**Kick-off: servo for the tilt-joint kit**

Our robot-kit customers build small arms and pan-tilt heads. They need a position-controlled hobby servo that forms the joint itself, carried by brackets at both ends of its output axis. We plan 50,000 a year.

**Performance at 7.4 V**
- Travel 170°, speed 375°/s unloaded.
- Stall torque 1.89 N m.
- Moves 1.5 kg on a 100 mm lever for several seconds; holds 0.5 N m indefinitely.
- An overrun at full torque must not damage the unit.

**Supply and command**
- 5 to 7.4 V, at most 3 A.
- Pulses of 400 to 2,550 µs.
- A three-wire lead whose plug fits 0.64 mm square pins at 2.54 mm pitch.

**Fit**
- The brackets lie on two faces 40 mm apart, square to the output axis.
- The horn has the standard 25-tooth, 5.9 mm servo spline and an M3 centre screw.
- The rear arm has an 8 mm hole and must turn freely in line with the output.
- On each face a fixed bracket takes three M2 screws, each entering 4 mm. They lie on a 6.9 mm radius, whose centre is 20.3 mm from the output axis. Two are to the sides and one is at the far end.
- The joint leaves a room of 50 x 23 mm across the axis, including the lead's exit, and 56 mm along it, including spline and rear pivot.
- Mass at most 75 g, because each joint carries the next.

**Surroundings:** indoors and dry, with some dust.

**Our shop:** we make small plastic and metal drive parts. Tools for the housing may open along one line only, without slides. Assembly is by hand at a bench, so solder joints must be reached in open view.

---

**What the joint asks of the drive**

1.5 kg on 100 mm is 1.5 × 9.81 × 0.1 = 1.47 N m, so I rate the servo at 1.48 N m, for seconds. Stall, 1.89 N m, sizes the teeth, stops and shaft. A brushed motor of 17 x 19 mm fits the width: it gives 18,000 rpm and 9.1 mN m at stall, at 2.6 A. To reach 375°/s it can be geared down by at most 18,000 × 6 / 375 = 288.

**Folding the train into 40 x 20 mm**

The walls are 1.2 mm, which leaves 37.6 x 17.6 mm inside.

| Choice | Option | Result |
|---|---|---|
| Motor position | In line with the output | Of 40 mm, end walls take 3.3, motor 21.4, bearings 5.5 and sensor 2.8. The 7 mm left is too little for three or more planet stages |
| | **Beside the output, parallel** | Motor and output axes 19.8 mm apart; the sensor fits under the output |
| Number of meshes | Three | A 26-tooth output wheel of module 0.6 already fills the width. The other two meshes would need about 9.9:1 each: 89 teeth, or 27 mm at module 0.3 |
| | **Four** | 51/9 × 49/11 × 35/9 × 26/9 = 284 |
| Gear axes | Five in a row | Centres add up to 37.8 mm, before any wheel radius |
| | **Two pins, one above the motor** | Fits, but needs a bridge over the motor pinion |
| Case | Cast aluminium | The case parts are estimated at 16 g in nylon. At twice the density the servo would weigh about 80 g |
| | **Glass-filled nylon** | 64 g in all |

**Teeth that carry 1.89 N m**

At an estimated 92.4% a mesh, the train gives 73%. Stall forces follow from each wheel's torque and working radius. Force / (face × module) compares the tooth loads.

| Mesh | Module | Face, mm | Force, N | Force / (face × module), MPa |
|---|---|---|---|---|
| 9:51 | 0.3 | 1.0 | 6 | 21 |
| 11:49 | 0.3 | 1.4 | 27 | 64 |
| 9:35 | 0.4 | 2.0 | 99 | 124 |
| 9:26 | 0.6 | 5.1 | 236 | 77 |

The 35-tooth wheel is loaded hardest, so it is case-hardened steel, like the three pinions that run on the pins. The output gear is one piece with its spline. Its weakest section between teeth and horn, the neck behind the spline, is 5.2 mm outside and 3 mm inside: 1,890 × 2.6 / 63.8 = 77 MPa in shear at stall. Its teeth are the tighter case, 1.35 mm high and 1.1 mm thick: 6 × 236 × 1.35 / (5.1 × 1.1²) = 310 MPa in bending at stall. Brass yields near 300, so it would give way. It would leave 8% on the second wheel's teeth, 0.67 mm high and 0.53 mm thick: 6 × 27 × 0.67 / (1.4 × 0.53²) = 276 MPa. So both gears are case-hardened steel too, whose core I take to yield near 600. Hardening warps the output gear a little, so its journals are ground afterwards. Only the first wheel and the motor pinion, with 6 N on their teeth, are brass.

That leaves the 9:35 mesh as the weakest. The wheel's teeth are 0.9 mm high and 0.76 mm thick: 6 × 99 × 0.9 / (2 × 0.76²) = 463 MPa at stall. The pinion's are only 0.66 mm thick at the root, but the force on their tips, 99 / cos 23° = 108 N, leans by 44°. So 108 × cos 44° = 78 N bends them: 6 × 78 × 0.9 / (2 × 0.66²) = 483 MPa, with 19% left for impact.

Each steel pinion has its teeth turned down to stubs at one end and pressed into a broached socket. The teeth carry the torque, so the joint doesn't rely on friction.

**A bridge inside a hat**

The second gear turns on a 1.5 mm pin directly above the motor shaft. The middle case carries that pin on a three-legged bridge, 0.4 mm above the shaft's end. The second wheel is shaped like a hat and passes over the bridge. The first wheel slides in sideways beneath it, so the deck has 1.5 mm of extra room.

**Holding the output straight**

The output runs in two ball bearings, 6 x 10 x 3 and 4 x 9 x 2.5 mm, with 14.65 mm between their centres. The last mesh pushes with 236 / cos 24° = 258 N, shared almost equally. With the load on the spline, the upper bearing sees about 160 N. Catalogue static ratings are roughly 200 N.

**Knowing the angle, and stopping**

A potentiometer under the output reads the joint directly, so play in the gears before it is not in the reading. A small key with two crossed forks joins the shafts without play and slides to take up an offset.

A lug on the output gear meets ribs in the gear cover at ±95°. That is 10° past the travel and 15° before the potentiometer's own ends. At stall, 1.89 N m / 6.45 mm = 293 N on about 7.2 mm², or 41 MPa of surface pressure. The ribs' bending at their root isn't worked out yet; conditioned nylon of this grade breaks near 110 MPa.

**Heat sets the holding torque**

The winding has 7.4 / 2.6 = 2.85 Ω. At 1.48 N m it takes 2.04 A and makes 12 W; at stall it makes 19 W. I estimate that the closed case sheds about 3 W. The board therefore measures the motor current and folds a lasting overload back to 0.83 A: 2 W, and 0.83 / 2.6 × 1.89 = 0.6 N m.

**Pieces, materials and processes**

At 50,000 a year, moulds and hobbed gears are justified.

| Piece | Material | Process | What it asks of the shape |
|---|---|---|---|
| Gear cover, middle case, rear cover | PA6-GF30 | Injection moulding | Draft along the output axis, no undercuts |
| Idler bush, drive key | Acetal | Injection moulding | A parting line that frees both ends |
| Grommet | TPE | Injection moulding | A side core for the lead's slot |
| Output gear | 16MnCr5 | Turned, milled, hobbed, splined, case-hardened with its thread masked, journals ground | A neck behind the spline, a relief at each journal's shoulder |
| First wheel | Brass C360 | Turned, broached, hobbed | A through socket |
| Second, third wheel | 16MnCr5 | Turned, broached, hobbed, case-hardened | Through sockets with a looser fit on the flanks, as they can't yield |
| Three pinions | 16MnCr5 | Turned, reamed, hobbed, case-hardened, ground | Stubs that can be ground outside |
| Motor pinion | Brass C360 | Turned, reamed, hobbed | Plain through bore |
| Pin bushes | Brass C360 | Turned, knurled | Chamfers at both ends |
| Board | FR4 | Etched, placed, reflowed | Fits beside the motor |

Bought: motor, potentiometer, bearings, hardened pins, thread-forming screws, plug and contacts.

**Lead and wires**

The flat lead leaves through a grommet that the rear cover squeezes by 0.3 mm. It is glued in, so a pull doesn't reach the solder. Two motor wires have 8 mm to spare. No wire crosses the moving joint.

**Built from both ends**

1. Press the bushes and bearings in, then glue in the motor.
2. Slide in the first gear; fit pins, second gear, output and third gear; grease them.
3. Close the gear cover with four screws.
4. From the open rear, hold the output at mid travel and fit key and potentiometer.
5. Lay in the board with its lead upright, solder potentiometer pins and motor wires in open view, then bend the lead over and seat the grommet.
6. Screw on the rear cover, then fit the idler bush.

For service, four rear screws expose the electronics and four front screws the gears.

**Check against the brief**

| Target | Verdict |
|---|---|
| 170° travel | Met; stops 190° apart |
| 375°/s | 18,000 × 6 / 284 = 380 by calculation; gear friction could use up so thin a margin, so to be tested |
| 1.89 N m stall | 9.1 mN m × 284 × 0.73 = 1.89: no margin, to be tested. At 92% a mesh it would be 1.85. Another ratio only trades torque for speed, so a shortfall in either needs a stronger motor |
| 1.5 kg at 100 mm | Within reach of a cold motor, at 78% of stall torque; speed falls to about 80°/s. A winding some 70 K warmer would stall, so how fast 12 W heats it must be worked out and tested |
| Hold 0.5 N m | 0.6 N m by calculation when cold, and still 0.51 at 2.4 V with the winding 50 K warmer. For a hotter winding the board must raise that voltage; heat to be tested |
| Overrun | Not met yet. The weakest teeth hold stall with 19% left by calculation, but at full speed the 6 g rotor brings about 0.19 J, and the train would have to wind up by 9° to take that. The board must slow the motor before the stops, or the stops must spring; the ribs' bending is to be worked out, teeth and impact to be tested |
| 5 to 7.4 V, 3 A | Met at stall, with 2.6 A; a reversal at full speed would draw more, so the board limits the motor to 2.6 A there too, to be tested. At 5 V stall falls to about 1.3 N m |
| Pulses, plug | Plug met; pulses to be tested, as the firmware is still to be written |
| Spline, M3, 8 mm pivot, 40 mm faces | Met in size; the pivot is a full 8.0 mm at its foot, so its fit in the arm's hole is to be tested, and a tight one needs a thinner bush. The bush turns on its stub with 0.2 mm of play |
| M2 screws, 4 mm in | Met: front 5 mm deep, rear 4.0 mm of thread, where the screw ends 0.3 mm from the motor. The tolerances of screw, bracket and motor have yet to be summed against that gap. A motor 0.2 mm further back would leave only 3.8 mm of thread. Its place costs some floor under the pin's bush, which is 0.6 mm thick. The motor's shaft is 3.8 mm long, as the end play of a 4 mm shaft could let it rub on the bridge |
| Room 50 x 23 x 56 mm | Met: 45.3 x 20.3 x 50.5 |
| 75 g | Met: 64 g |
| Indoors, dry | Lips without a gasket; dust to be tested |
| Housing tools, bench soldering | Met: recesses open along the output axis, and solder joints face the open rear |
| 50,000 a year | Processes suit it |

**Trade-offs and open points**
- Play at the output is about 1.2° by estimate, because the gears must run free with moulded seats at their limits.
- The motor pinion and first wheel are brass and run fastest, so they wear first. I expect a short life at 1.48 N m, to be tested. How many lifts the kit needs is still to be asked; if brass can't last them, both must be steel.
- There is no brake and no stop input; a stop must cut the supply. A 1.5 kg arm then falls, so a safe stop is missed. On a stop the board must short the motor, through a switch that closes without power; with no help from gear friction the arm then sinks at about 1.47 / 284 / 0.0091 × 380 = 216°/s, to be tested. The switch still has to be worked out: it must pass the 2.6 A of a stop from full speed, either way, stay closed against the voltage that the sinking arm makes, and fit on the board. Until then the kit's guide must warn builders to keep hands from under a raised arm.
- A 1.5 kg arm would also fall after a lasting overload if the board only cut the current. After folding back to 0.6 N m the board therefore keeps 0.83 × 2.85 = 2.4 V on the motor, which still holds 0.5 N m with the winding up to 50 K warmer, and lets a heavier arm sink more slowly.
- Two extra front holes beside the output are only 2.1 mm deep, because a wheel runs beneath. They steady a bracket and don't carry it.

The model doesn't have the switch that shorts the motor on a stop yet.

design.py (build123d, millimetres) builds the pieces and their assembly, and ends with product, the parts list, where each made piece names the folder of its shop programs. Its other words: bodies: what moves as one, the first standing still; joins: how the copies of a body hold; joints: a tree, each at 0 in the pose drawn; couples: gears, screws, belts and cables; cables: drawn only; order: each copy with the way it comes from, and how far; show: about six seconds of the product at work; yearly: how many are made in a year; spec: the ratings, loads, sizes and flows of such a product; drives: what moves each axis; tools: tool points with their payload; tolerances: datums, sizes and fits that matter, by piece. Part 1 of 2:

FILE: design.py
"""Standard-size robot servo in its earless joint case: 170 degrees, 1.89 N m, metal gears."""

import math
from collections import namedtuple

from build123d import *


# The case has its own frame: x along its length, z along the output axis, z = 0 at the rear face.

# Case
LENGTH, WIDTH, HEIGHT = 40, 20, 40  # length and width at the front seam
REAR_SEAM, FRONT_SEAM = 10.5, 28
DRAFT, COVER_DRAFT = 0.5, 1
SLOPE = math.tan(math.radians(DRAFT))
SWELL = (FRONT_SEAM - REAR_SEAM) * SLOPE  # a side; the case is widest at the rear seam
CORNER_R, FRONT_CHAMFER, REAR_ROUND, SEAM_BREAK = 1.4, 0.8, 1, 0.1
WALL, FRONT_WALL, REAR_WALL, SKIN = 1.2, 1.8, 1.5, 0.8
LIP, FRONT_LIP, LIP_HEIGHT, LIP_PLAY, REGISTER_PLAY = 0.8, 1, 1, 0.05, 0.02
LEAD_IN, INSIDE_R, FLOOR_R = 0.3, 0.4, 0.3
OUTPUT_X = 10.1
BOSS_D, BOSS_TOP_D, BOSS_HEIGHT, BOSS_ROUND = 13.4, 12.5, 1.5, 0.3
DIMPLE_X, DIMPLE_D, DIMPLE_DEPTH, DIMPLE_PIP_D = -5.6, 2.5, 0.3, 0.9

# Screws, all thread-forming: shank, length, head, head height, pilot hole
Screw = namedtuple("Screw", "d length head_d head_h pilot")
CASE_SCREW = Screw(2, 16, 3.5, 1.4, 1.75)
POT_SCREW = Screw(1.6, 5, 3, 1.2, 1.4)
IDLER_SCREW = Screw(2.6, 6, 6, 1.4, 2.25)
SCREW_X, SCREW_Y, SCREW_HOLE = 17.5, 7.5, 2.1
RECESS_R, RECESS_DEPTH = 2.3, 1.8
COLUMN_R, COUNTERBORE_D = 1.9, 3.6
CORNERS = [(sx * SCREW_X, sy * SCREW_Y) for sx in (-1, 1) for sy in (-1, 1)]

# Pilot holes for M2 screws. Three on each face carry the kit's short bracket, and take 4 mm of screw
BRACKET_X, BRACKET_R, BRACKET_PILOT = -10.2, 6.9, 1.6
BRACKET_HOLES = [(BRACKET_X, BRACKET_R), (BRACKET_X, -BRACKET_R), (BRACKET_X - BRACKET_R, 0)]
# The third wheel runs under the side holes: they only steady a bracket, with M2 x 4 screws through 2 mm of metal
SIDE_HOLES = [(3, 7.4), (3, -7.4)]
BRACKET_DEPTH, SIDE_DEPTH, BRACKET_BOSS_D = 5, 2.1, 3.6

# Gear train: four spur meshes, 284 : 1. The shifts of a pair add up to suit its centres, and its backlash comes off the wheel
Gear = namedtuple("Gear", "module teeth shift thinning")
PRESSURE_ANGLE, CENTRES, OUTPUT_CENTRES = 20, 9, 10.8
MOTOR_PINION, FIRST_WHEEL = Gear(0.3, 9, 0.4, 0), Gear(0.3, 51, -0.4, 0.05)
FIRST_PINION, SECOND_WHEEL = Gear(0.3, 11, 0.35, 0), Gear(0.3, 49, -0.35, 0.05)
SECOND_PINION, THIRD_WHEEL = Gear(0.4, 9, 0.45, 0), Gear(0.4, 35, 0.09, 0.06)
THIRD_PINION, OUTPUT_WHEEL = Gear(0.6, 9, 0.45, 0), Gear(0.6, 26, 0.1, 0.05)
MIDDLE_X = OUTPUT_X - OUTPUT_CENTRES
MOTOR_X = MIDDLE_X - CENTRES
AXIS_POSITION = 0.14  # the zone that holds each moulded seat's axis
FIRST_FACE, SECOND_FACE, THIRD_FACE, OUTPUT_FACE = 1, 1.4, 2, 5.1
MOTOR_PINION_LENGTH, MOTOR_PINION_BORE = 2, 1.48
HAT_D, HAT_BORE, HAT_HEIGHT, HAT_CROWN = 10.2, 8.7, 6, 1.5
MIDDLE_PIN_D, MIDDLE_PIN_LENGTH, SHORT_PIN_D, SHORT_PIN_LENGTH = 2, 15, 1.5, 9.8
GEAR_PLAY, GEAR_BREAK, RUNNING_GAP = 0.02, 0.1, 0.05

# A steel pinion's teeth are turned down to stubs, which are pressed into a broached socket in its wheel
# Its hub leads it into the socket, and then stands proud of the wheel to take the thrust
# Its bore is too fine to grind after hardening, so it is reamed before and takes a thin case
# A brass wheel yields, and grips the stubs' tips and flanks. A hardened wheel grips only their tips, and its flanks are a close fit
Grip = namedtuple("Grip", "tips flanks")
BRASS_GRIP, STEEL_GRIP = Grip(0.03, 0.03), Grip(0.02, -0.02)
Pinion = namedtuple("Pinion", "gear bore length hub stub_d stub_length pilot grip")
FIRST = Pinion(FIRST_PINION, MIDDLE_PIN_D + GEAR_PLAY, 3.4, 0.1, 3.4, FIRST_FACE, 2.85, BRASS_GRIP)
SECOND = Pinion(SECOND_PINION, SHORT_PIN_D + GEAR_PLAY, 5, 0.1, 4, HAT_CROWN, 3.1, STEEL_GRIP)
THIRD = Pinion(THIRD_PINION, MIDDLE_PIN_D + GEAR_PLAY, 7.6, 0.2, 5.8, THIRD_FACE, 4.8, STEEL_GRIP)
SOCKET_SINK, SOCKET_FLOOR_STEPS = 120, 8

# Deck, bushes and the bridge over the motor pinion
# The middle pin's bushes have a small lead-in, which leaves a face for the first pinion's hub to run on
Bush = namedtuple("Bush", "d bore grip lead_in")
PIN_BUSH, SHORT_BUSH = Bush(5, MIDDLE_PIN_D + 0.01, 0.055, 0.15), Bush(4, SHORT_PIN_D + 0.01, 0.045, LEAD_IN)
DECK_TOP, DECK, GEAR_CLEARANCE = 25.6, 1.5, 0.35
BUSH_LENGTH, BUSH_CHAMFER, BUSH_PROUD = 2, 0.3, 0.1
BEARING_GRIP, PIN_GRIP = 0.05, 0.015  # interference in the moulded seats; the gears then shut each part in
DECK_BUSH_Z, COVER_BUSH_Z = 23.9, HEIGHT - SKIN - BUSH_LENGTH
BRIDGE_SPAN, BRIDGE_WIDTH, BRIDGE_HUB_D, BRIDGE_ARCH_D, BRIDGE_RIB = 8, 2.4, 4.8, 5, 1.4
BRIDGE_UNDER, SHORT_PIN_Z, BRIDGE_SHOULDER, BRIDGE_TOP = 27.5, 29.1, 30, 31.9
FIRST_GEAR_SLIDE = 1.5  # the first wheel slides this far in under the bridge
FIRST_Z = DECK_BUSH_Z + BUSH_LENGTH + RUNNING_GAP
THIRD_TOP = FIRST_Z + FIRST.length + RUNNING_GAP + THIRD.length
SECOND_Z = BRIDGE_TOP + RUNNING_GAP
HAT_Z = SECOND_Z + SECOND.hub + HAT_CROWN - HAT_HEIGHT

# Ball bearings: bore, outside, width. They are pressed into the case, and the output's g7 journals slide into them
Bearing = namedtuple("Bearing", "bore outside width")
UPPER_BEARING, LOWER_BEARING = Bearing(6, 10, 3), Bearing(4, 9, 2.5)  # MR106ZZ and 618/4
UPPER_BEARING_Z, LOWER_BEARING_Z = 37.5, DECK_TOP - LOWER_BEARING.width
UPPER_RELIEF_D, RELIEF_DEPTH, END_PLAY, JOURNAL_PLAY = 8.4, 0.2, 0.2, 0.01
UPPER_JOURNAL_D, LOWER_JOURNAL_D = UPPER_BEARING.bore - JOURNAL_PLAY, LOWER_BEARING.bore - JOURNAL_PLAY

# Output: the standard 25-tooth servo spline, with an M3 hole for the horn's screw
SPLINE_TEETH, SPLINE_D, SPLINE_ROOT_D, SPLINE_LENGTH, SPLINE_LAND = 25, 5.9, 5.3, 3.2, 0.12
SPLINE_TIP, SPLINE_END_D, SPLINE_CHAMFER, NECK_D, NECK_LENGTH = 45.5, 5.1, 0.7, 5.2, 0.6
HORN_THREAD, HORN_TAP_DRILL, HORN_THREAD_DEPTH, HORN_HOLE_DEPTH, HORN_SINK_D = 3, 2.5, 5.5, 7.5, 3.8
SHAFT_HOLE_D, DRILL_ANGLE = 6.2, 140
OUTPUT_FOOT, OUTPUT_WHEEL_Z, UPPER_SHOULDER_D, LOWER_SHOULDER_D = 21.6, 29.3, 6.4, 5
FOOT_FLAT, FOOT_FLAT_LENGTH = 0.8, 1.4  # the flat for the drive key, from the axis
GRIND_RELIEF, GRIND_WIDTH = 0.1, 0.3  # a groove at each journal's shoulder, where the grinding wheel runs out
TRAVEL, STOP_ANGLE = 170, 95  # the hard stops lie 10 degrees past each end of the travel, and 15 short of the potentiometer's
LUG_WIDTH, LUG_TOP, LUG_ROOT_R = 4.3, 36.9, 3  # the stop lug stands on the three teeth that are farthest from the mesh
STOP_RIB, STOP_RIB_Z = 3.2, 34.8

# Motor
MOTOR_D, MOTOR_LENGTH, MOTOR_FACE_Z, MOTOR_GLUE_GAP, MOTOR_BACK_GAP = 17, 19, 23.3, 0.05, 0.3
MOTOR_NOSE_D, MOTOR_NOSE, MOTOR_SHAFT_D, MOTOR_SHAFT = 6, 1.2, 1.5, 3.8
MOTOR_HOLE_R, MOTOR_HOLE_D, PIP_D, PIP_HEIGHT = 5, 1.6, 1.4, 0.8
ARMATURE_D, ARMATURE_LENGTH, AIR_GAP, MOTOR_END_WALL = 12, 12, 0.25, 2
MOTOR_TAG = (4.5, 4.5)
PILOT_PLAY = 0.02  # the motor's nose and the potentiometer's pilot are push fits

# Potentiometer and board
POT_LENGTH, POT_WIDTH, POT_HEIGHT, POT_FACE_Z = 11, 9.5, 2.8, 18.3
POT_PILOT_D, POT_PILOT, POT_SHAFT_D, POT_SHAFT, POT_FLAT, POT_FLAT_LENGTH = 6.5, 0.8, 3, 2.25, 0.5, 1.4
POT_EAR, POT_EAR_HOLE, POT_SCREW_Y, POT_BOSS_WIDTH = 1.2, 1.9, 6.5, 3.6
POT_PIN_D, POT_PIN_PITCH, POT_PIN_X, POT_PIN_TAIL = 0.6, 2.1, 16.7, 0.8
BOARD_Z, BOARD_THICKNESS, BOARD_X0, BOARD_X1, BOARD_WIDTH = 12.5, 1, 0.1, 17.9, 17.4
BOARD_NOTCH_X, BOARD_NOTCH_Y, BOARD_CORNER_R = 15.3, 5.3, 0.8
LEDGE_X, LEDGE_WIDTH, POST_WIDTH, END_LIP_Y, END_LIP_WIDTH, BOARD_PLAY = (2.5, 13.6), 1.2, 1.6, 4.1, 1.4, 0.2
POCKET_X0, PARTITION = -3.5, 0.8
LEAD_PADS = [(13.2, y) for y in (-2.2, 0, 2.2)]  # ground, supply, signal
MOTOR_PADS = [(1.6, y) for y in (5.4, -5.4)]
POT_PADS = [(POT_PIN_X, y) for y in (-POT_PIN_PITCH, 0, POT_PIN_PITCH)]
POWER_HOLE, SIGNAL_HOLE = 1, 0.8

# Drive key: two crossed forks spring onto the flats of the output's foot and the potentiometer's shaft, and slide to take up any offset
KEY_D, KEY_WEB, KEY_PRONG, KEY_PRONG_HEIGHT, KEY_GRIP = 6.1, 0.8, 0.8, 1.4, 0.1
KEY_BACK_PRONG, KEY_FLAT_PRONG = 2.4, 3  # lengths
KEY_GATE_FLAT = 2.2  # from the axis; it keeps the gate's vestige off the bore
KEY_Z = (OUTPUT_FOOT + POT_FACE_Z + POT_SHAFT) / 2

# Idler pivot, in line with the output
IDLER_D, IDLER_END, IDLER_ROUND = 8, 5, 0.4
IDLER_PAD_D, IDLER_PAD, IDLER_STUB_D, IDLER_STUB_END, IDLER_PLAY, IDLER_BOSS_TOP = 11, 0.8, 5, 3.6, 0.2, 4.4

# Grommet and lead
WIRE_D, MOTOR_WIRE_D = 1.4, 1
GROMMET_WIDTH, GROMMET_HEIGHT, GROMMET_COLLAR, GROMMET_REACH = 6, 4, 1.2, 5
GROMMET_ROOT, GROMMET_TIP, GROMMET_R = (5.7, 3.7), (5.4, 2.8), 0.4
GROMMET_FLANGE, GROMMET_NECK, GROMMET_GROOVE, NOTCH_FLARE = (7, 5.6), (5.4, 3.5), WALL + 0.1, 0.35
GROMMET_SQUEEZE = 0.3  # closing the rear cover squeezes the neck onto the lead
NOTCH_WIDTH, NOTCH_DEPTH = (size - GROMMET_SQUEEZE for size in GROMMET_NECK)
LEAD_Z = REAR_SEAM - GROMMET_HEIGHT / 2

# Plug: JR type, three sockets at 2.54 pitch for 0.64 square pins
PLUG_PITCH, PLUG_LENGTH, PLUG_WIDTH, PLUG_HEIGHT, PLUG_NOSE_LENGTH, PLUG_NOSE_WIDTH = 2.54, 13.8, 8, 2.6, 8.6, 7.6
PLUG_MOUTH, PLUG_FRONT_WALL, PLUG_CAVITY, CONTACT_SIDE, CONTACT_LENGTH = 1.1, 0.8, 1.7, 1.6, 11
WINDOW_FROM, TONGUE_FROM, TONGUE_TO, TONGUE_WIDTH, TONGUE_SLIT = 3.2, 5.1, 7.8, 1.3, 0.3
PLUG_AT, PLUG_TURN = (51.1, 19.4, PLUG_HEIGHT / 2), 1.5

UP = (Align.CENTER, Align.CENTER, Align.MIN)
DOWN = (Align.CENTER, Align.CENTER, Align.MAX)


def level(z, x=0, y=0):
    return Plane(origin=(x, y, z))


def drafted(sketch, amount, angle=DRAFT):
    """Each face of a sketch drawn out along z; it narrows as it goes."""
    prisms = []
    for face in sketch.faces():
        prism = Solid.extrude(face, (0, 0, amount))
        sides = [side for side in prism.faces() if abs(side.normal_at().Z) < 0.5]
        prisms.append(prism.draft(sides, level(face.center().Z), math.copysign(1, amount) * angle))
    return prisms


def pocket(sketch, depth):
    """A drafted room whose floor is blended into its walls."""
    room = drafted(sketch, depth)[0]
    return room.fillet(FLOOR_R, room.edges().group_by(Axis.Z)[-1 if depth > 0 else 0])


def polar(r, degrees):
    return (r * math.cos(math.radians(degrees)), r * math.sin(math.radians(degrees)))


def drill_point(d):
    return d / 2 / math.tan(math.radians(DRILL_ANGLE / 2))


# Tooth forms

def tip_r(gear):
    return gear.module * (gear.teeth / 2 + 1 + gear.shift)


def root_r(gear):
    return gear.module * (gear.teeth / 2 - 1.25 + gear.shift)


def base_r(gear):
    return gear.module * gear.teeth / 2 * math.cos(math.radians(PRESSURE_ANGLE))


def half_tooth(gear, r, grip=0):
    """Half the angle that an involute tooth takes up at radius r."""
    alpha, roll = math.radians(PRESSURE_ANGLE), math.acos(min(1, base_r(gear) / r))
    thickness = gear.module * (math.pi / 2 + 2 * gear.shift * math.tan(alpha)) - gear.thinning - grip
    return math.degrees(thickness / (gear.module * gear.teeth) + math.tan(alpha) - alpha - math.tan(roll) + roll)


def gear_outline(gear):
    """A spur gear with one tooth on +x."""
    start, tip, foot = max(base_r(gear), root_r(gear)), tip_r(gear), root_r(gear) - gear.module / 2
    radii = (start, 0.6 * start + 0.4 * tip, tip)
    left, right = ([polar(r, side * half_tooth(gear, r)) for r in radii] for side in (1, -1))
    with BuildSketch() as tooth:
        with BuildLine():
            ThreePointArc(*right)
            ThreePointArc(right[-1], (tip, 0), left[-1])
            ThreePointArc(*left)
            Polyline(left[0], polar(foot, half_tooth(gear, start)), polar(foot, -half_tooth(gear, start)), right[0])
        make_face()
    with BuildSketch() as outline:
        Circle(root_r(gear))
        with PolarLocations(0, gear.teeth):
            add(tooth.sketch)
    return outline.sketch


def socket_corners(pinion, past=0):
    """The broached socket that grips a pinion's stub teeth. The floor of each slot follows the stub's round tip."""
    gear, inner, outer = pinion.gear, pinion.pilot / 2 + 0.03, (pinion.stub_d - pinion.grip.tips) / 2 + past
    flank = [(r, half_tooth(gear, r, pinion.grip.flanks)) for r in (inner, (inner + outer) / 2, outer)]
    floor = [(outer, flank[-1][1] * (2 * k / SOCKET_FLOOR_STEPS - 1)) for k in range(1, SOCKET_FLOOR_STEPS)]
    tooth = [(r, -a) for r, a in flank] + floor + flank[::-1]
    return [polar(r, a + 360 * k / gear.teeth) for k in range(gear.teeth) for r, a in tooth]


def socket_outline(pinion):
    """The socket centres the pinion on the stubs' turned tips."""
    with BuildSketch() as outline:
        Polygon(*socket_corners(pinion, past=pinion.grip.tips), align=None)
        Circle((pinion.stub_d - pinion.grip.tips) / 2, mode=Mode.INTERSECT)
    return outline.sketch


def socket_mouth(pinion):
    """The lead-in of a socket; it opens toward +z, at z = 0."""
    with BuildPart() as room:
        Cone(0, pinion.stub_d / 2 + GEAR_BREAK, (pinion.stub_d / 2 + GEAR_BREAK) / math.tan(math.radians(SOCKET_SINK / 2)), align=DOWN)
    return room.part


def spline_corners():
    pitch, land = 360 / SPLINE_TEETH, math.degrees(SPLINE_LAND / SPLINE_D)
    tooth = [(SPLINE_ROOT_D / 2, land - pitch / 2), (SPLINE_D / 2, -land), (SPLINE_D / 2, land), (SPLINE_ROOT_D / 2, pitch / 2 - land)]
    return [polar(r, a + pitch * k) for k in range(SPLINE_TEETH) for r, a in tooth]


def meshing_turn(gear, turn, toward, mate):
    """How far the mate, which lies in the direction toward, is turned so that the teeth mesh."""
    return (toward + 180 - (0.5 - (toward - turn) * gear.teeth / 360) * 360 / mate.teeth) % (360 / mate.teeth)


# Case

def skin_outline(swell=0):
    with BuildSketch() as outline:
        RectangleRounded(LENGTH + 2 * swell, WIDTH + 2 * swell, CORNER_R + swell)
    return outline.sketch


def corner_blocks(r):
    """Four blocks that reach r inward from the screws, and out past the corners."""
    with BuildSketch() as blocks:
        with GridLocations(2 * (SCREW_X + r), 2 * (SCREW_Y + r), 2, 2):
            RectangleRounded(4 * r, 4 * r, r)
    return blocks.sketch


def room_outline(inset, column, inside_r=INSIDE_R):
    """The room inside the walls, between the four screw columns."""
    length, width = LENGTH - 2 * inset, WIDTH - 2 * inset
    with BuildSketch() as room:
        Rectangle(length, width)
        add(corner_blocks(column), mode=Mode.SUBTRACT)
        fillet([v for v in room.vertices() if abs(v.X) > length / 2 - 0.01 or abs(v.Y) > width / 2 - 0.01], inside_r)
    return room.sketch


def cored_hole(d, depth):
    """The room of a core pin that stands on z = 0 and narrows to d at its tip."""
    with BuildPart() as room:
        Cone(d / 2 + depth * SLOPE, d / 2, depth, align=UP)
    return room.part


def seat(d, depth, taper=False):
    """The room for a part that is pushed in along +z from z = 0, with its lead-in."""
    with BuildPart() as room:
        if taper:
            add(cored_hole(d - 2 * depth * SLOPE, depth))
        else:
            Cylinder(d / 2, depth, align=UP)
        Cone(d / 2 + LEAD_IN * math.tan(math.radians(30)), d / 2, LEAD_IN, align=UP)
    return room.part


def arch():
    """The opening in the deck that centres the motor's nose and runs on under the bridge."""
    with BuildPart() as room:
        with Locations((MOTOR_X, 0, MOTOR_FACE_Z)):
            add(seat(MOTOR_NOSE_D + PILOT_PLAY, MOTOR_NOSE + RELIEF_DEPTH))
            add(cored_hole(BRIDGE_ARCH_D, BRIDGE_UNDER - MOTOR_FACE_Z))
    return room.part


def make_gear_cover():
    ceiling, pad_z, seat_top = HEIGHT - FRONT_WALL, COVER_BUSH_Z + BUSH_PROUD, UPPER_BEARING_Z + UPPER_BEARING.width
    bushes = ((MIDDLE_X, PIN_BUSH), (MOTOR_X, SHORT_BUSH))
    with BuildPart() as cover:
        with BuildSketch(level(FRONT_SEAM), mode=Mode.PRIVATE) as plan:
            add(skin_outline())
        add(drafted(plan.sketch, HEIGHT - FRONT_SEAM, COVER_DRAFT))
        chamfer(cover.edges().group_by(Axis.Z)[-1], FRONT_CHAMFER)
        with Locations((OUTPUT_X, 0, HEIGHT)):
            Cone(BOSS_D / 2, BOSS_TOP_D / 2, BOSS_HEIGHT, align=UP)
        fillet(cover.edges().group_by(Axis.Z)[-1], BOSS_ROUND)

        # Gear room; end wall and columns are relieved round the output wheel, and the corners fill out under the screw recesses
        with BuildSketch(level(FRONT_SEAM), mode=Mode.PRIVATE) as plan:
            add(room_outline(WALL, COLUMN_R - 0.05))
            with Locations((OUTPUT_X, 0)):
                Circle(WIDTH / 2 - WALL - REGISTER_PLAY)
        add(drafted(plan.sketch, pad_z - FRONT_SEAM), mode=Mode.SUBTRACT)
        with BuildSketch(level(pad_z), mode=Mode.PRIVATE) as plan:
            add(room_outline(WALL + 0.6, RECESS_R + 0.9))
        add(pocket(plan.sketch, ceiling - pad_z), mode=Mode.SUBTRACT)

        # Bosses under the ceiling
        with BuildSketch(level(pad_z)):
            for x, bush in bushes:
                with Locations((x, 0)):
                    Circle(bush.d / 2 + WALL)
            with Locations(SIDE_HOLES):
                Circle(BRACKET_BOSS_D / 2)
            with Locations((OUTPUT_X, 0)):
                Circle(UPPER_BEARING.outside / 2 + WALL)
            with Locations(((OUTPUT_X + MOTOR_X) / 2, 0)):
                Rectangle(OUTPUT_X - MOTOR_X, WALL)
        extrude(amount=FRONT_WALL)
        for x, y in BRACKET_HOLES:
            outward = (0, math.copysign(0.3, y)) if y else (-0.1, 0)
            with BuildSketch(level(ceiling, x + outward[0], y + outward[1]), mode=Mode.PRIVATE) as plan:
                Circle(BRACKET_BOSS_D / 2 + 0.2)
            add(drafted(plan.sketch, FRONT_WALL - BRACKET_DEPTH - SKIN))

        # Hard stops: the lug on the output gear meets each flat on. They are tied to the side walls and the bearing boss
        with BuildSketch(level(ceiling), mode=Mode.PRIVATE) as plan:
            with Locations(Location((OUTPUT_X, 0), STOP_ANGLE) * Pos(0, LUG_WIDTH / 2)):
                Rectangle(WIDTH, STOP_RIB, align=(Align.MIN, Align.MIN))
            add(skin_outline(-WALL / 2), mode=Mode.INTERSECT)
            with Locations((MIDDLE_X, 0)):
                Circle(tip_r(THIRD_WHEEL) + GEAR_CLEARANCE, mode=Mode.SUBTRACT)
            with Locations((OUTPUT_X, 0)):
                Circle(UPPER_BEARING.outside / 2 + RELIEF_DEPTH, mode=Mode.SUBTRACT)
            mirror(about=Plane.XZ)
        add(drafted(plan.sketch, STOP_RIB_Z - ceiling))

        # Seats for the upper bearing and the two pin bushes
        with Locations((OUTPUT_X, 0, pad_z)):
            add(seat(UPPER_BEARING.outside - BEARING_GRIP, seat_top - pad_z), mode=Mode.SUBTRACT)
        with Locations((OUTPUT_X, 0, seat_top)):
            Cylinder(UPPER_RELIEF_D / 2, RELIEF_DEPTH, align=UP, mode=Mode.SUBTRACT)
            Cylinder(SHAFT_HOLE_D / 2, BOSS_HEIGHT, align=UP, mode=Mode.SUBTRACT)
        for x, bush in bushes:
            with Locations((x, 0, pad_z)):
                add(seat(bush.d - bush.grip, BUSH_LENGTH - BUSH_PROUD), mode=Mode.SUBTRACT)

        # Front face: open corner recesses, screw holes, bracket pilots, dimple
        with BuildSketch(level(HEIGHT), mode=Mode.PRIVATE) as plan:
            add(corner_blocks(RECESS_R))
        add(drafted(plan.sketch, -RECESS_DEPTH, 2 * DRAFT), mode=Mode.SUBTRACT)
        with Locations([(x, y, FRONT_SEAM) for x, y in CORNERS]):
            add(cored_hole(SCREW_HOLE, HEIGHT - RECESS_DEPTH - FRONT_SEAM), mode=Mode.SUBTRACT)
        with Locations(level(HEIGHT)):
            with Locations(BRACKET_HOLES):
                CounterSinkHole(BRACKET_PILOT / 2, BRACKET_PILOT / 2 + 0.15, BRACKET_DEPTH, 90)
            with Locations(SIDE_HOLES):
                CounterSinkHole(BRACKET_PILOT / 2, BRACKET_PILOT / 2 + 0.15, SIDE_DEPTH, 90)
            with Locations((DIMPLE_X, 0)):
                Cone(DIMPLE_D / 2 - DIMPLE_DEPTH, DIMPLE_D / 2, DIMPLE_DEPTH, align=DOWN, mode=Mode.SUBTRACT)
            with Locations((DIMPLE_X, 0, -DIMPLE_DEPTH)):
                Cone(DIMPLE_PIP_D / 2, DIMPLE_PIP_D / 3, DIMPLE_DEPTH / 2, align=UP)
    return cover.part


def make_middle_case():
    under, board_top = DECK_TOP - DECK, BOARD_Z + BOARD_THICKNESS
    mouth_r = MOTOR_D / 2 + MOTOR_GLUE_GAP + (MOTOR_FACE_Z - REAR_SEAM) * SLOPE
    inside_y, lip_inset, end_lip_x = WIDTH / 2 - WALL, WALL + REGISTER_PLAY, LENGTH / 2 + SWELL - WALL - LIP_PLAY - LIP / 2
    wheel_room = 2 * (tip_r(FIRST_WHEEL) + GEAR_CLEARANCE)
    with BuildPart() as case:
        with BuildSketch(level(REAR_SEAM), mode=Mode.PRIVATE) as plan:
            add(skin_outline(SWELL))
        add(drafted(plan.sketch, FRONT_SEAM - REAR_SEAM))
        chamfer(case.edges().group_by(Axis.Z)[0] + case.edges().group_by(Axis.Z)[-1], SEAM_BREAK)

        # Register for the gear cover: a straight lip with a lead-in, broken at the columns and beside the first wheel
        with BuildSketch(level(FRONT_SEAM), mode=Mode.PRIVATE) as plan:
            Rectangle(LENGTH - 2 * lip_inset, WIDTH - 2 * lip_inset)
        add(drafted(plan.sketch, LIP_HEIGHT))
        chamfer(case.edges().group_by(Axis.Z)[-1], LEAD_IN)
        with BuildSketch(level(FRONT_SEAM)):
            add(corner_blocks(COLUMN_R + INSIDE_R))
            with Locations((MIDDLE_X + FIRST_GEAR_SLIDE / 2, 0)):
                Rectangle(wheel_room / 2, WIDTH)
        extrude(amount=LIP_HEIGHT, mode=Mode.SUBTRACT)

        # Gear deck
        with BuildSketch(level(DECK_TOP), mode=Mode.PRIVATE) as plan:
            add(room_outline(lip_inset + FRONT_LIP, COLUMN_R, INSIDE_R / 2))
            with Locations((MIDDLE_X + FIRST_GEAR_SLIDE / 2, 0)):
                SlotCenterToCenter(FIRST_GEAR_SLIDE, wheel_room)
        add(drafted(plan.sketch, FRONT_SEAM + LIP_HEIGHT - DECK_TOP, -DRAFT), mode=Mode.SUBTRACT)

        # Pockets for the motor and for the board
        with BuildSketch(level(REAR_SEAM, MOTOR_X), mode=Mode.PRIVATE) as plan:
            Circle(mouth_r)
        add(pocket(plan.sketch, MOTOR_FACE_Z - REAR_SEAM), mode=Mode.SUBTRACT)
        with BuildSketch(level(REAR_SEAM), mode=Mode.PRIVATE) as plan:
            add(room_outline(WALL - SWELL, COLUMN_R))
            split(bisect_by=Plane.YZ.offset(POCKET_X0))
            with Locations((MOTOR_X, 0)):
                Circle(mouth_r + PARTITION, mode=Mode.SUBTRACT)
            fillet(plan.vertices().group_by(Axis.X)[0], INSIDE_R)
        add(pocket(plan.sketch, under - REAR_SEAM), mode=Mode.SUBTRACT)

        # Bridge over the motor pinion, with its ribs and the seat of the short pin; a third leg backs it against the meshes
        with BuildSketch(level(DECK_TOP, MOTOR_X), mode=Mode.PRIVATE) as plan:
            RectangleRounded(BRIDGE_WIDTH, BRIDGE_SPAN, INSIDE_R * 2)
            RectangleRounded(BRIDGE_SPAN / 2, BRIDGE_WIDTH, INSIDE_R * 2, align=(Align.MAX, Align.CENTER))
        add(drafted(plan.sketch, BRIDGE_SHOULDER - DECK_TOP))
        with Locations((MOTOR_X, 0, DECK_TOP)):
            Box(WALL, 2 * inside_y, BRIDGE_RIB, align=UP)
        with BuildSketch(level(BRIDGE_UNDER, MOTOR_X), mode=Mode.PRIVATE) as plan:
            Circle(BRIDGE_HUB_D / 2)
        add(drafted(plan.sketch, BRIDGE_TOP - BRIDGE_UNDER))
        add(arch(), mode=Mode.SUBTRACT)
        with Locations(Location((MOTOR_X, 0, BRIDGE_TOP), (180, 0, 0))):
            add(seat(SHORT_PIN_D - PIN_GRIP, BRIDGE_TOP - SHORT_PIN_Z), mode=Mode.SUBTRACT)
        with Locations((MOTOR_X, MOTOR_HOLE_R, MOTOR_FACE_Z), (MOTOR_X, -MOTOR_HOLE_R, MOTOR_FACE_Z)):
            Cone(PIP_D / 2 - 0.15, PIP_D / 2, PIP_HEIGHT, align=DOWN)

        # Boss for the middle pin's bush
        boss_top = DECK_BUSH_Z + BUSH_LENGTH - BUSH_PROUD
        with Locations((MIDDLE_X, 0, MOTOR_FACE_Z)):
            Cylinder(PIN_BUSH.d / 2 + WALL, boss_top - MOTOR_FACE_Z, align=UP)
        with Locations(Location((MIDDLE_X, 0, boss_top), (180, 0, 0))):
            add(seat(PIN_BUSH.d - PIN_BUSH.grip, BUSH_LENGTH - BUSH_PROUD), mode=Mode.SUBTRACT)

        # Lower bearing housing; it runs on as the seat of the potentiometer
        with Locations((OUTPUT_X, 0, under)):
            Cylinder(LOWER_BEARING.outside / 2 + WALL, under - LOWER_BEARING_Z + WALL, align=DOWN)
        with BuildSketch(level(under, OUTPUT_X), mode=Mode.PRIVATE) as plan:
            Circle(POT_PILOT_D / 2 + WALL + LEAD_IN / 2)
            Rectangle(POT_BOSS_WIDTH, WIDTH - WALL)
        add(drafted(plan.sketch, POT_FACE_Z - under))
        with Locations(Location((OUTPUT_X, 0, DECK_TOP), (180, 0, 0))):
            add(seat(LOWER_BEARING.outside - BEARING_GRIP, LOWER_BEARING.width), mode=Mode.SUBTRACT)
        with Locations((OUTPUT_X, 0, POT_FACE_Z)):
            add(seat(POT_PILOT_D + PILOT_PLAY, LOWER_BEARING_Z - POT_FACE_Z), mode=Mode.SUBTRACT)
        with Locations([(OUTPUT_X, y, POT_FACE_Z) for y in (POT_SCREW_Y, -POT_SCREW_Y)]):
            add(seat(POT_SCREW.pilot, POT_SCREW.length, taper=True), mode=Mode.SUBTRACT)

        # Ledges for the board
        with BuildSketch(level(under), mode=Mode.PRIVATE) as plan:
            with Locations([(x, y) for x in LEDGE_X for y in (inside_y, -inside_y)]):
                Rectangle(LEDGE_WIDTH, 2 * LIP)
        add(drafted(plan.sketch, board_top - under))

        # Four lips enter the rear cover. Those at the cable end stand on ribs, and hold the grommet's flange between them
        with BuildSketch(level(under, end_lip_x + WALL / 4), mode=Mode.PRIVATE) as plan:
            with GridLocations(0, 2 * END_LIP_Y, 1, 2):
                Rectangle(LIP + WALL / 2 + 2 * (under - REAR_SEAM) * SLOPE, END_LIP_WIDTH + 2 * (under - REAR_SEAM) * SLOPE)
        add(drafted(plan.sketch, REAR_SEAM - under))
        with BuildSketch(level(REAR_SEAM), mode=Mode.PRIVATE) as plan:
            with GridLocations(2 * end_lip_x, 2 * END_LIP_Y, 2, 2):
                Rectangle(LIP, END_LIP_WIDTH)
        add(drafted(plan.sketch, -LIP_HEIGHT, 5))

        # One pilot hole through each corner takes a screw from either cover
        with Locations(CORNERS):
            with Locations((0, 0, REAR_SEAM), Location((0, 0, FRONT_SEAM), (180, 0, 0))):
                add(seat(CASE_SCREW.pilot, (FRONT_SEAM - REAR_SEAM) / 2, taper=True), mode=Mode.SUBTRACT)
    return case.part


def make_rear_cover():
    inside_x, inside_y = LENGTH / 2 + SWELL - WALL, WIDTH / 2 + SWELL - WALL
    pad_z, motor_back = RECESS_DEPTH + SKIN + 0.1, MOTOR_FACE_Z - MOTOR_LENGTH - MOTOR_BACK_GAP
    with BuildPart() as cover:
        with BuildSketch(level(REAR_SEAM), mode=Mode.PRIVATE) as plan:
            add(skin_outline(SWELL))
        add(drafted(plan.sketch, -REAR_SEAM, COVER_DRAFT))
        fillet(cover.edges().group_by(Axis.Z)[0], REAR_ROUND)

        # Room; its corners fill out over the screws' counterbores
        with BuildSketch(level(REAR_SEAM), mode=Mode.PRIVATE) as plan:
            add(room_outline(WALL - SWELL, COLUMN_R))
        add(drafted(plan.sketch, pad_z - REAR_SEAM), mode=Mode.SUBTRACT)
        with BuildSketch(level(pad_z), mode=Mode.PRIVATE) as plan:
            add(room_outline(WALL + 0.3, COUNTERBORE_D / 2 + 0.9))
        add(pocket(plan.sketch, REAR_WALL - pad_z), mode=Mode.SUBTRACT)

        # Posts: they enter the middle case and hold the board on its ledges
        for x, side in ((x, side) for x in LEDGE_X for side in (1, -1)):
            y = side * (inside_y - LIP_PLAY - LIP / 2)
            with BuildSketch(level(REAR_SEAM, x, y + side * WALL / 4), mode=Mode.PRIVATE) as plan:
                Rectangle(POST_WIDTH, LIP + WALL / 2)
            add(drafted(plan.sketch, REAR_WALL - REAR_SEAM, -DRAFT))
            with BuildSketch(level(REAR_SEAM, x, y), mode=Mode.PRIVATE) as plan:
                Rectangle(POST_WIDTH, LIP)
            add(drafted(plan.sketch, BOARD_Z - BOARD_PLAY - REAR_SEAM, 2))

        # Idler pivot
        with Locations((OUTPUT_X, 0, 0)):
            Cone(IDLER_PAD_D / 2 - LEAD_IN, IDLER_PAD_D / 2, IDLER_PAD, align=DOWN)
            Cylinder(IDLER_STUB_D / 2, IDLER_STUB_END, align=DOWN)
        chamfer(cover.edges().group_by(Axis.Z)[0], LEAD_IN)
        with BuildSketch(level(REAR_WALL, OUTPUT_X), mode=Mode.PRIVATE) as plan:
            Circle(IDLER_SCREW.d)
        add(drafted(plan.sketch, IDLER_BOSS_TOP - REAR_WALL, 2 * DRAFT))
        with Locations((OUTPUT_X, 0, -IDLER_STUB_END)):
            add(seat(IDLER_SCREW.pilot, IDLER_STUB_END + IDLER_BOSS_TOP - SKIN, taper=True), mode=Mode.SUBTRACT)

        # Bracket pilots as on the front; they run through their bosses, which end just short of the motor
        with BuildSketch(level(REAR_WALL), mode=Mode.PRIVATE) as plan:
            with Locations(BRACKET_HOLES):
                Circle(BRACKET_BOSS_D / 2 + 0.5)
        add(drafted(plan.sketch, motor_back - REAR_WALL))
        with Locations(Plane.XY.reverse()):
            with Locations(BRACKET_HOLES):
                CounterSinkHole(BRACKET_PILOT / 2, BRACKET_PILOT / 2 + 0.15, motor_back, 90)

        # Screw holes and their closed counterbores
        with Locations(CORNERS):
            Cylinder(COUNTERBORE_D / 2, RECESS_DEPTH, align=UP, mode=Mode.SUBTRACT)
            with Locations(Location((0, 0, REAR_SEAM), (180, 0, 0))):
                add(cored_hole(SCREW_HOLE, REAR_SEAM - RECESS_DEPTH), mode=Mode.SUBTRACT)

        # Notch for the grommet, flared to lead its neck in
        with BuildSketch(level(REAR_SEAM, inside_x), mode=Mode.PRIVATE) as plan:
            Rectangle(4 * WALL, NOTCH_WIDTH)
        add(drafted(plan.sketch, -NOTCH_DEPTH), mode=Mode.SUBTRACT)
        with BuildSketch(level(REAR_SEAM, inside_x), mode=Mode.PRIVATE) as plan:
            Rectangle(4 * WALL, NOTCH_WIDTH + 2 * NOTCH_FLARE)
        add(drafted(plan.sketch, -3 * NOTCH_FLARE, 20), mode=Mode.SUBTRACT)
    return cover.part


def make_idler_bush():
    length, journal = IDLER_END - IDLER_PAD - RUNNING_GAP, IDLER_STUB_END - IDLER_PAD - IDLER_PLAY
    with BuildPart() as bush:
        with BuildSketch(mode=Mode.PRIVATE) as plan:
            Circle(IDLER_D / 2)
        add(drafted(plan.sketch, length))
        fillet(bush.edges().group_by(Axis.Z)[-1], IDLER_ROUND)
        add(seat(IDLER_STUB_D + IDLER_PLAY, length), mode=Mode.SUBTRACT)
        with Locations((0, 0, journal)):
            Cylinder(IDLER_SCREW.head_d / 2 + IDLER_PLAY, length, align=UP, mode=Mode.SUBTRACT)
    return bush.part


def make_grommet():
    """The lead runs along z; z = 0 is the outside of the wall, and +y faces the seam."""
    groove_floor, flange_edge = GROMMET_HEIGHT / 2 - GROMMET_NECK[1], -GROMMET_FLANGE[1] / 2
    with BuildPart() as grommet:
        with BuildSketch():
            RectangleRounded(GROMMET_WIDTH, GROMMET_HEIGHT, GROMMET_R)
        extrude(amount=GROMMET_COLLAR)
        with BuildSketch(level(0, 0, (GROMMET_HEIGHT - GROMMET_NECK[1]) / 2)):
            Rectangle(*GROMMET_NECK)
        extrude(amount=-GROMMET_GROOVE)
        with BuildSketch(level(-GROMMET_GROOVE)):
            RectangleRounded(*GROMMET_FLANGE, GROMMET_R)
        extrude(amount=-GROMMET_COLLAR)
        with BuildSketch(level(GROMMET_COLLAR)):
            RectangleRounded(*GROMMET_ROOT, GROMMET_R)
        with BuildSketch(level(GROMMET_REACH)):
            RectangleRounded(*GROMMET_TIP, GROMMET_R)
        loft()

        # Lead-in for the rear cover's wall, on flange and collar
        with BuildSketch(Plane.YZ):
            Polygon((groove_floor - RELIEF_DEPTH, 0), (flange_edge, -flange_edge + groove_floor - RELIEF_DEPTH), (flange_edge, -GROMMET_GROOVE - NOTCH_FLARE),
                    (groove_floor - RELIEF_DEPTH, -GROMMET_GROOVE), align=None)
        extrude(amount=GROMMET_FLANGE[0], both=True, mode=Mode.SUBTRACT)
        with BuildSketch(level(-GROMMET_GROOVE - GROMMET_COLLAR)):
            SlotCenterToCenter(2 * WIRE_D, WIRE_D)
        extrude(amount=GROMMET_GROOVE + GROMMET_COLLAR + GROMMET_REACH, mode=Mode.SUBTRACT)
    return grommet.part


def fork(shaft_d, flat):
    """Two prongs on z = 0 that grip a shaft between its flat, toward +y, and its back."""
    back, front = (KEY_GRIP - shaft_d) / 2, flat - KEY_GRIP / 2
    with BuildPart() as prongs:
        for face, out, length in ((back, -1, KEY_BACK_PRONG), (front, 1, KEY_FLAT_PRONG)):
            with BuildSketch(Plane.YZ):
                Polygon((face, 0), (face, KEY_PRONG_HEIGHT - LEAD_IN), (face + out * LEAD_IN, KEY_PRONG_HEIGHT),
                        (face + out * KEY_PRONG, KEY_PRONG_HEIGHT), (face + out * KEY_PRONG, 0), align=None)
            extrude(amount=length / 2, both=True)
    return prongs.part


def make_drive_key():
    """Both forks lie off centre, so that it goes on one way only; z = 0 is the middle of the web."""
    with BuildPart() as key:
        Cylinder(KEY_D / 2, KEY_WEB)
        with Locations((0, KEY_GATE_FLAT, 0)):
            Box(KEY_D, KEY_D, KEY_WEB, align=(Align.CENTER, Align.MIN, Align.CENTER), mode=Mode.SUBTRACT)
        with Locations((0, 0, KEY_WEB / 2)):
            add(fork(LOWER_JOURNAL_D, FOOT_FLAT))
        with Locations(Pos(0, 0, -KEY_WEB / 2) * Rot(0, 0, 90) * Rot(180, 0, 0)):
            add(fork(POT_SHAFT_D, POT_FLAT))
    return key.part


# Gears

def output_profile():
    """The turned blank of the output gear, as (radius, z) from the spline's tip down to its foot."""
    neck, shoulder = SPLINE_TIP - SPLINE_LENGTH, UPPER_BEARING_Z - END_PLAY
    spline, upper, lower, wheel = SPLINE_D / 2, UPPER_JOURNAL_D / 2, LOWER_JOURNAL_D / 2, tip_r(OUTPUT_WHEEL)
    return [(SPLINE_END_D / 2, SPLINE_TIP), (spline, SPLINE_TIP - SPLINE_CHAMFER), (spline, neck + spline - NECK_D / 2),
            (NECK_D / 2, neck), (NECK_D / 2, neck - NECK_LENGTH), (upper - GEAR_BREAK, neck - NECK_LENGTH),
            (upper, neck - NECK_LENGTH - LEAD_IN), (upper, shoulder + GRIND_WIDTH),
            (upper - GRIND_RELIEF, shoulder + GRIND_WIDTH - GRIND_RELIEF), (upper - GRIND_RELIEF, shoulder), (UPPER_SHOULDER_D / 2, shoulder),
            (UPPER_SHOULDER_D / 2, LUG_TOP), (wheel - GEAR_BREAK, LUG_TOP), (wheel, LUG_TOP - GEAR_BREAK),
            (wheel, OUTPUT_WHEEL_Z + GEAR_BREAK), (wheel - GEAR_BREAK, OUTPUT_WHEEL_Z), (LOWER_SHOULDER_D / 2, OUTPUT_WHEEL_Z),
            (LOWER_SHOULDER_D / 2, DECK_TOP), (lower - GRIND_RELIEF, DECK_TOP), (lower - GRIND_RELIEF, DECK_TOP - GRIND_WIDTH + GRIND_RELIEF),
            (lower, DECK_TOP - GRIND_WIDTH), (lower, OUTPUT_FOOT + LEAD_IN), (lower - LEAD_IN, OUTPUT_FOOT)]


def make_output_gear():
    wheel_top, outside = OUTPUT_WHEEL_Z + OUTPUT_FACE, tip_r(OUTPUT_WHEEL) + 1
    with BuildPart() as gear:
        with BuildSketch(Plane.XZ):
            Polygon((0, SPLINE_TIP), *output_profile(), (0, OUTPUT_FOOT), align=None)
        revolve(axis=Axis.Z)

        # Stop lug, milled from the top of the wheel
        with BuildSketch(mode=Mode.PRIVATE) as lug:
            Circle(UPPER_SHOULDER_D / 2)
            Rectangle(outside, LUG_WIDTH, align=(Align.MIN, Align.CENTER))
            fillet([v for v in lug.vertices() if abs(v.Y) > 1 and v.X < outside / 2], LUG_ROOT_R)
        with BuildSketch(level(wheel_top)):
            Circle(outside)
            add(lug.sketch, mode=Mode.SUBTRACT)
        extrude(amount=LUG_TOP - wheel_top, mode=Mode.SUBTRACT)

        with BuildSketch(level(OUTPUT_WHEEL_Z)):
            Circle(outside)
            add(gear_outline(OUTPUT_WHEEL), mode=Mode.SUBTRACT)
        extrude(amount=LUG_TOP - OUTPUT_WHEEL_Z, mode=Mode.SUBTRACT)
        with BuildSketch(level(SPLINE_TIP)):
            Circle(SPLINE_D)
            Polygon(*spline_corners(), align=None, mode=Mode.SUBTRACT)
        extrude(amount=-SPLINE_LENGTH, mode=Mode.SUBTRACT)
        with Locations((0, 0, SPLINE_TIP)):
            CounterSinkHole(HORN_THREAD / 2, HORN_SINK_D / 2, HORN_THREAD_DEPTH, 90)
            Hole(HORN_TAP_DRILL / 2, HORN_HOLE_DEPTH)
            with Locations((0, 0, -HORN_HOLE_DEPTH)):
                Cone(0, HORN_TAP_DRILL / 2, drill_point(HORN_TAP_DRILL), align=DOWN, mode=Mode.SUBTRACT)
        with Locations((0, FOOT_FLAT, OUTPUT_FOOT)):
            Box(LOWER_BEARING.bore, LOWER_BEARING.bore, FOOT_FLAT_LENGTH, align=(Align.CENTER, Align.MIN, Align.MIN), mode=Mode.SUBTRACT)
    return gear.part


def pinion_profile(pinion):
    """The turned blank of a steel pinion, as (radius, z) from its hub. At both ends it runs on a plain ring inside its teeth."""
    stub, tip, ring = pinion.stub_d / 2, tip_r(pinion.gear), root_r(pinion.gear) - GEAR_BREAK / 2
    shoulder = pinion.hub + pinion.stub_length
    return [(ring, 0), (ring, pinion.hub), (stub, pinion.hub + LEAD_IN), (stub, shoulder), (tip, shoulder),
            (tip, pinion.length - GEAR_BREAK), (ring, pinion.length)]


def steel_pinion(pinion):
    with BuildPart() as part:
        with BuildSketch(Plane.XZ):
            Polygon((pinion.bore / 2, 0), *pinion_profile(pinion), (pinion.bore / 2, pinion.length), align=None)
        revolve(axis=Axis.Z)
        extrude(gear_outline(pinion.gear), amount=pinion.length, mode=Mode.INTERSECT)
    return part.part


def flat_wheel(gear, face, pinion):
    """The pinion goes in from +z."""
    with BuildPart() as wheel:
        with BuildSketch():
            add(gear_outline(gear))
            add(socket_outline(pinion), mode=Mode.SUBTRACT)
        extrude(amount=face)
        with Locations((0, 0, face)):
            add(socket_mouth(pinion), mode=Mode.SUBTRACT)
    return wheel.part


def make_first_pinion():
    return steel_pinion(FIRST)


def make_second_pinion():
    return steel_pinion(SECOND)


def make_third_pinion():
    return steel_pinion(THIRD)


def make_first_wheel():
    return flat_wheel(FIRST_WHEEL, FIRST_FACE, FIRST)


def make_third_wheel():
    return flat_wheel(THIRD_WHEEL, THIRD_FACE, THIRD)


def make_second_wheel():
    """Shaped like a hat, to sit over the bridge."""
    with BuildPart() as wheel:
        Cylinder(HAT_D / 2, HAT_HEIGHT, align=UP)
        chamfer(wheel.edges().group_by(Axis.Z)[-1], LEAD_IN)
        with BuildSketch():
            add(gear_outline(SECOND_WHEEL))
        extrude(amount=SECOND_FACE)
        Cylinder(HAT_BORE / 2, HAT_HEIGHT - HAT_CROWN, align=UP, mode=Mode.SUBTRACT)
        with BuildSketch():
            add(socket_outline(SECOND))
        extrude(amount=HAT_HEIGHT, mode=Mode.SUBTRACT)
        with Locations((0, 0, HAT_HEIGHT)):
            add(socket_mouth(SECOND), mode=Mode.SUBTRACT)
    return wheel.part


def make_motor_pinion():
    with BuildPart() as pinion:
        with BuildSketch():
            add(gear_outline(MOTOR_PINION))
            Circle(MOTOR_PINION_BORE / 2, mode=Mode.SUBTRACT)
        extrude(amount=MOTOR_PINION_LENGTH)
        chamfer(pinion.edges().group_by(Axis.Z)[0].sort_by(SortBy.LENGTH)[-1], GEAR_BREAK)
    return pinion.part


def brass_bush(bush):
    # Its outside is knurled, and is drawn smooth
    with BuildPart() as part:
        Cylinder(bush.d / 2, BUSH_LENGTH, align=UP)
        Hole(bush.bore / 2)
        chamfer(part.edges().filter_by(GeomType.CIRCLE).group_by(SortBy.RADIUS)[0], bush.lead_in)
        chamfer(part.edges().filter_by(GeomType.CIRCLE).group_by(SortBy.RADIUS)[-1], BUSH_CHAMFER)
    return part.part


def make_pin_bush():
    return brass_bush(PIN_BUSH)


def make_short_pin_bush():
    return brass_bush(SHORT_BUSH)

def make_control_board():
    with BuildPart() as board:
        with BuildSketch() as outline:
            with Locations((BOARD_X0, 0)):
                Rectangle(BOARD_NOTCH_X - BOARD_X0, BOARD_WIDTH, align=(Align.MIN, Align.CENTER))
                Rectangle(BOARD_X1 - BOARD_X0, 2 * BOARD_NOTCH_Y, align=(Align.MIN, Align.CENTER))
            fillet(outline.vertices(), BOARD_CORNER_R)
            with Locations(LEAD_PADS + MOTOR_PADS):
                Circle(POWER_HOLE / 2, mode=Mode.SUBTRACT)
            with Locations(POT_PADS):
                Circle(SIGNAL_HOLE / 2, mode=Mode.SUBTRACT)
        extrude(amount=BOARD_THICKNESS)
    return board.part


# Bought parts. Windings, brushes, track, cages and shields are left out

def make_motor():
    """Can, magnets and end cap; z = 0 is the mounting face."""
    with BuildPart() as motor:
        Cylinder(MOTOR_D / 2, MOTOR_LENGTH, align=DOWN)
        fillet(motor.edges().filter_by(GeomType.CIRCLE), 0.5)
        with Locations((0, 0, MOTOR_NOSE)):
            Cylinder(MOTOR_NOSE_D / 2, MOTOR_LENGTH + 2 * MOTOR_NOSE, align=DOWN)
        chamfer(motor.edges().group_by(Axis.Z)[0] + motor.edges().group_by(Axis.Z)[-1], LEAD_IN)
        with Locations((0, 0, -MOTOR_END_WALL)):
            Cylinder(ARMATURE_D / 2 + AIR_GAP, MOTOR_LENGTH - 2 * MOTOR_END_WALL, align=DOWN, mode=Mode.SUBTRACT)
        Hole(MOTOR_SHAFT_D / 2 + 0.02)
        with GridLocations(0, 2 * MOTOR_HOLE_R, 1, 2):
            Hole(MOTOR_HOLE_D / 2, 1.5)
        with Locations([(MOTOR_TAG[0], side * MOTOR_TAG[1], -MOTOR_LENGTH) for side in (1, -1)]):
            Box(0.3, 1.5, 1.4, align=DOWN)
    return motor.part


def make_motor_rotor():
    with BuildPart() as rotor:
        with Locations((0, 0, MOTOR_SHAFT)):
            Cylinder(MOTOR_SHAFT_D / 2, MOTOR_SHAFT + MOTOR_LENGTH + 1, align=DOWN)
        chamfer(rotor.edges().filter_by(GeomType.CIRCLE), 0.2)
        with Locations((0, 0, -MOTOR_END_WALL - RUNNING_GAP)):
            Cylinder(2, MOTOR_LENGTH - 2 * (MOTOR_END_WALL + RUNNING_GAP), align=DOWN)
        with BuildSketch(level(-MOTOR_END_WALL - 1)):
            Circle(ARMATURE_D / 2)
            with PolarLocations(ARMATURE_D / 2, 3):
                Rectangle(5, 1.4, mode=Mode.SUBTRACT)
        extrude(amount=-ARMATURE_LENGTH)
    return rotor.part


def make_potentiometer():
    """z = 0 is the mounting face. Its three pins run down through the board."""
    pin_z, pin_end = -POT_HEIGHT / 2, BOARD_Z - POT_PIN_TAIL - POT_FACE_Z
    with BuildPart() as pot:
        with BuildSketch():
            RectangleRounded(POT_LENGTH, POT_WIDTH, 1)
        extrude(amount=-POT_HEIGHT)
        with BuildSketch():
            SlotCenterToCenter(2 * POT_SCREW_Y, POT_BOSS_WIDTH, rotation=90)
            with GridLocations(0, 2 * POT_SCREW_Y, 1, 2):
                Circle(POT_EAR_HOLE / 2, mode=Mode.SUBTRACT)
        extrude(amount=-POT_EAR)
        Cylinder(POT_PILOT_D / 2, POT_PILOT, align=UP)
        with Locations((0, 0, POT_PILOT)):
            Cylinder(POT_SHAFT_D / 2 + 0.02, POT_PILOT + POT_HEIGHT - 0.5, align=DOWN, mode=Mode.SUBTRACT)
        with Locations((0, 0, -POT_HEIGHT / 2)):
            Cylinder(POT_WIDTH / 2 - 1, 1.1, mode=Mode.SUBTRACT)
        for x, y in POT_PADS:
            with Locations((x - OUTPUT_X + POT_PIN_D / 2 + 0.1, y, pin_z)):
                Box(2 * WALL, POT_PIN_D + 0.2, 0.3, align=(Align.MAX, Align.CENTER, Align.CENTER))
            with Locations((x - OUTPUT_X, y, pin_z)):
                Cylinder(POT_PIN_D / 2, pin_z - pin_end, align=DOWN)
    return pot.part


def make_potentiometer_shaft():
    with BuildPart() as shaft:
        with Locations((0, 0, POT_SHAFT)):
            Cylinder(POT_SHAFT_D / 2, POT_SHAFT + POT_HEIGHT - 0.6, align=DOWN)
        chamfer(shaft.edges().group_by(Axis.Z)[-1], GEAR_BREAK)
        with Locations((POT_FLAT, 0, POT_SHAFT)):
            Box(POT_SHAFT_D, POT_SHAFT_D, POT_FLAT_LENGTH, align=(Align.MIN, Align.CENTER, Align.MAX), mode=Mode.SUBTRACT)
        with Locations((0, 0, -POT_HEIGHT / 2)):
            Cylinder(POT_WIDTH / 2 - 1.3, 1)
    return shaft.part


def race(bearing):
    """Pitch radius, ball radius, and the thickness of each ring."""
    section = (bearing.outside - bearing.bore) / 2
    return (bearing.outside + bearing.bore) / 4, 0.27 * section, 0.3 * section


def outer_ring(bearing):
    pitch, ball, ring = race(bearing)
    with BuildPart() as part:
        Cylinder(bearing.outside / 2, bearing.width, align=UP)
        chamfer(part.edges().filter_by(GeomType.CIRCLE), 0.15)
        Hole(bearing.outside / 2 - ring)
        with Locations((0, 0, bearing.width / 2)):
            Torus(pitch, ball + 0.02, mode=Mode.SUBTRACT)
    return part.part


def inner_ring(bearing):
    """With the balls."""
    pitch, ball, ring = race(bearing)
    with BuildPart() as part:
        Cylinder(bearing.bore / 2 + ring, bearing.width, align=UP)
        Hole(bearing.bore / 2)
        chamfer(part.edges().filter_by(GeomType.CIRCLE).group_by(SortBy.RADIUS)[0], 0.15)
        with Locations((0, 0, bearing.width / 2)):
            with PolarLocations(pitch, 9, start_angle=20):
                Sphere(ball)
    return part.part


def make_upper_bearing_outer():
    return outer_ring(UPPER_BEARING)


def make_upper_bearing_inner():
    return inner_ring(UPPER_BEARING)


def make_lower_bearing_outer():
    return outer_ring(LOWER_BEARING)


def make_lower_bearing_inner():
    return inner_ring(LOWER_BEARING)


def pin(d, length):
    with BuildPart() as part:
        Cylinder(d / 2, length, align=UP)
        chamfer(part.edges().filter_by(GeomType.CIRCLE), d / 10)
    return part.part


def make_middle_pin():
    return pin(MIDDLE_PIN_D, MIDDLE_PIN_LENGTH)


def make_short_pin():
    return pin(SHORT_PIN_D, SHORT_PIN_LENGTH)


def cross_screw(screw):
    """Pan head with a cross recess, on a washer flange where the head is wide."""
    dome_r = min(screw.head_d / 2, 0.875 * screw.d)
    with BuildPart() as part:
        Cylinder(dome_r, screw.head_h, align=UP)
        fillet(part.edges().group_by(Axis.Z)[-1], 0.7 * screw.head_h)
        Cylinder(screw.head_d / 2, 0.25 * screw.head_h, align=UP)
        Cylinder(screw.d / 2, screw.length, align=DOWN)
        chamfer(part.edges().group_by(Axis.Z)[0], screw.d / 5)
        with BuildSketch(Plane.XZ, Plane.YZ):
            Polygon((-0.55 * screw.d, screw.head_h), (-0.15 * screw.d, 0.25 * screw.head_h), (0.15 * screw.d, 0.25 * screw.head_h), (0.55 * screw.d, screw.head_h), align=None)
        extrude(amount=screw.d / 8, both=True, mode=Mode.SUBTRACT)
    return part.part


def make_case_screw():
    return cross_screw(CASE_SCREW)


def make_potentiometer_screw():
    return cross_screw(POT_SCREW)


def make_idler_screw():
    return cross_screw(IDLER_SCREW)


def make_plug_housing():
    """The mouths lie at y = 0, and the wires leave toward +y."""
    along_y, top = (Align.CENTER, Align.MIN, Align.CENTER), PLUG_HEIGHT / 2
    with BuildPart() as plug:
        Box(PLUG_NOSE_WIDTH, PLUG_NOSE_LENGTH, PLUG_HEIGHT, align=along_y)
        chamfer(plug.edges().filter_by(Axis.Y).group_by(Axis.Z)[0] + plug.edges().filter_by(Axis.Z).group_by(Axis.Y)[0], LEAD_IN)
        with Locations((0, PLUG_NOSE_LENGTH, 0)):
            Box(PLUG_WIDTH, PLUG_LENGTH - PLUG_NOSE_LENGTH, PLUG_HEIGHT, align=along_y)
        with GridLocations(PLUG_PITCH, 0, 3, 1):
            Box(PLUG_MOUTH, PLUG_FRONT_WALL, PLUG_MOUTH, align=along_y, mode=Mode.SUBTRACT)
            with Locations((0, PLUG_FRONT_WALL, 0)):
                Box(PLUG_CAVITY, PLUG_LENGTH, PLUG_CAVITY, align=along_y, mode=Mode.SUBTRACT)

        # Windows and latch tongues
        with BuildSketch(level(top, 0, WINDOW_FROM)):
            with GridLocations(PLUG_PITCH, 0, 3, 1):
                Rectangle(TONGUE_WIDTH + 2 * TONGUE_SLIT, TONGUE_TO - WINDOW_FROM, align=(Align.CENTER, Align.MIN))
                with Locations((0, TONGUE_FROM - WINDOW_FROM)):
                    Rectangle(TONGUE_WIDTH, PLUG_LENGTH, align=(Align.CENTER, Align.MIN), mode=Mode.SUBTRACT)
        extrude(amount=PLUG_CAVITY / 2 - top - 0.1, mode=Mode.SUBTRACT)
        with BuildSketch(level(top, 0, WINDOW_FROM)):
            with GridLocations(PLUG_PITCH, 0, 2, 1):
                Rectangle(PLUG_PITCH - TONGUE_WIDTH, TONGUE_TO - WINDOW_FROM, align=(Align.CENTER, Align.MIN))
        extrude(amount=-0.25, mode=Mode.SUBTRACT)
        with Locations((0, TONGUE_FROM, top)):
            with GridLocations(PLUG_PITCH, 0, 3, 1):
                Box(TONGUE_WIDTH, 0.8, 0.9, align=(Align.CENTER, Align.MIN, Align.MAX))
    return plug.part
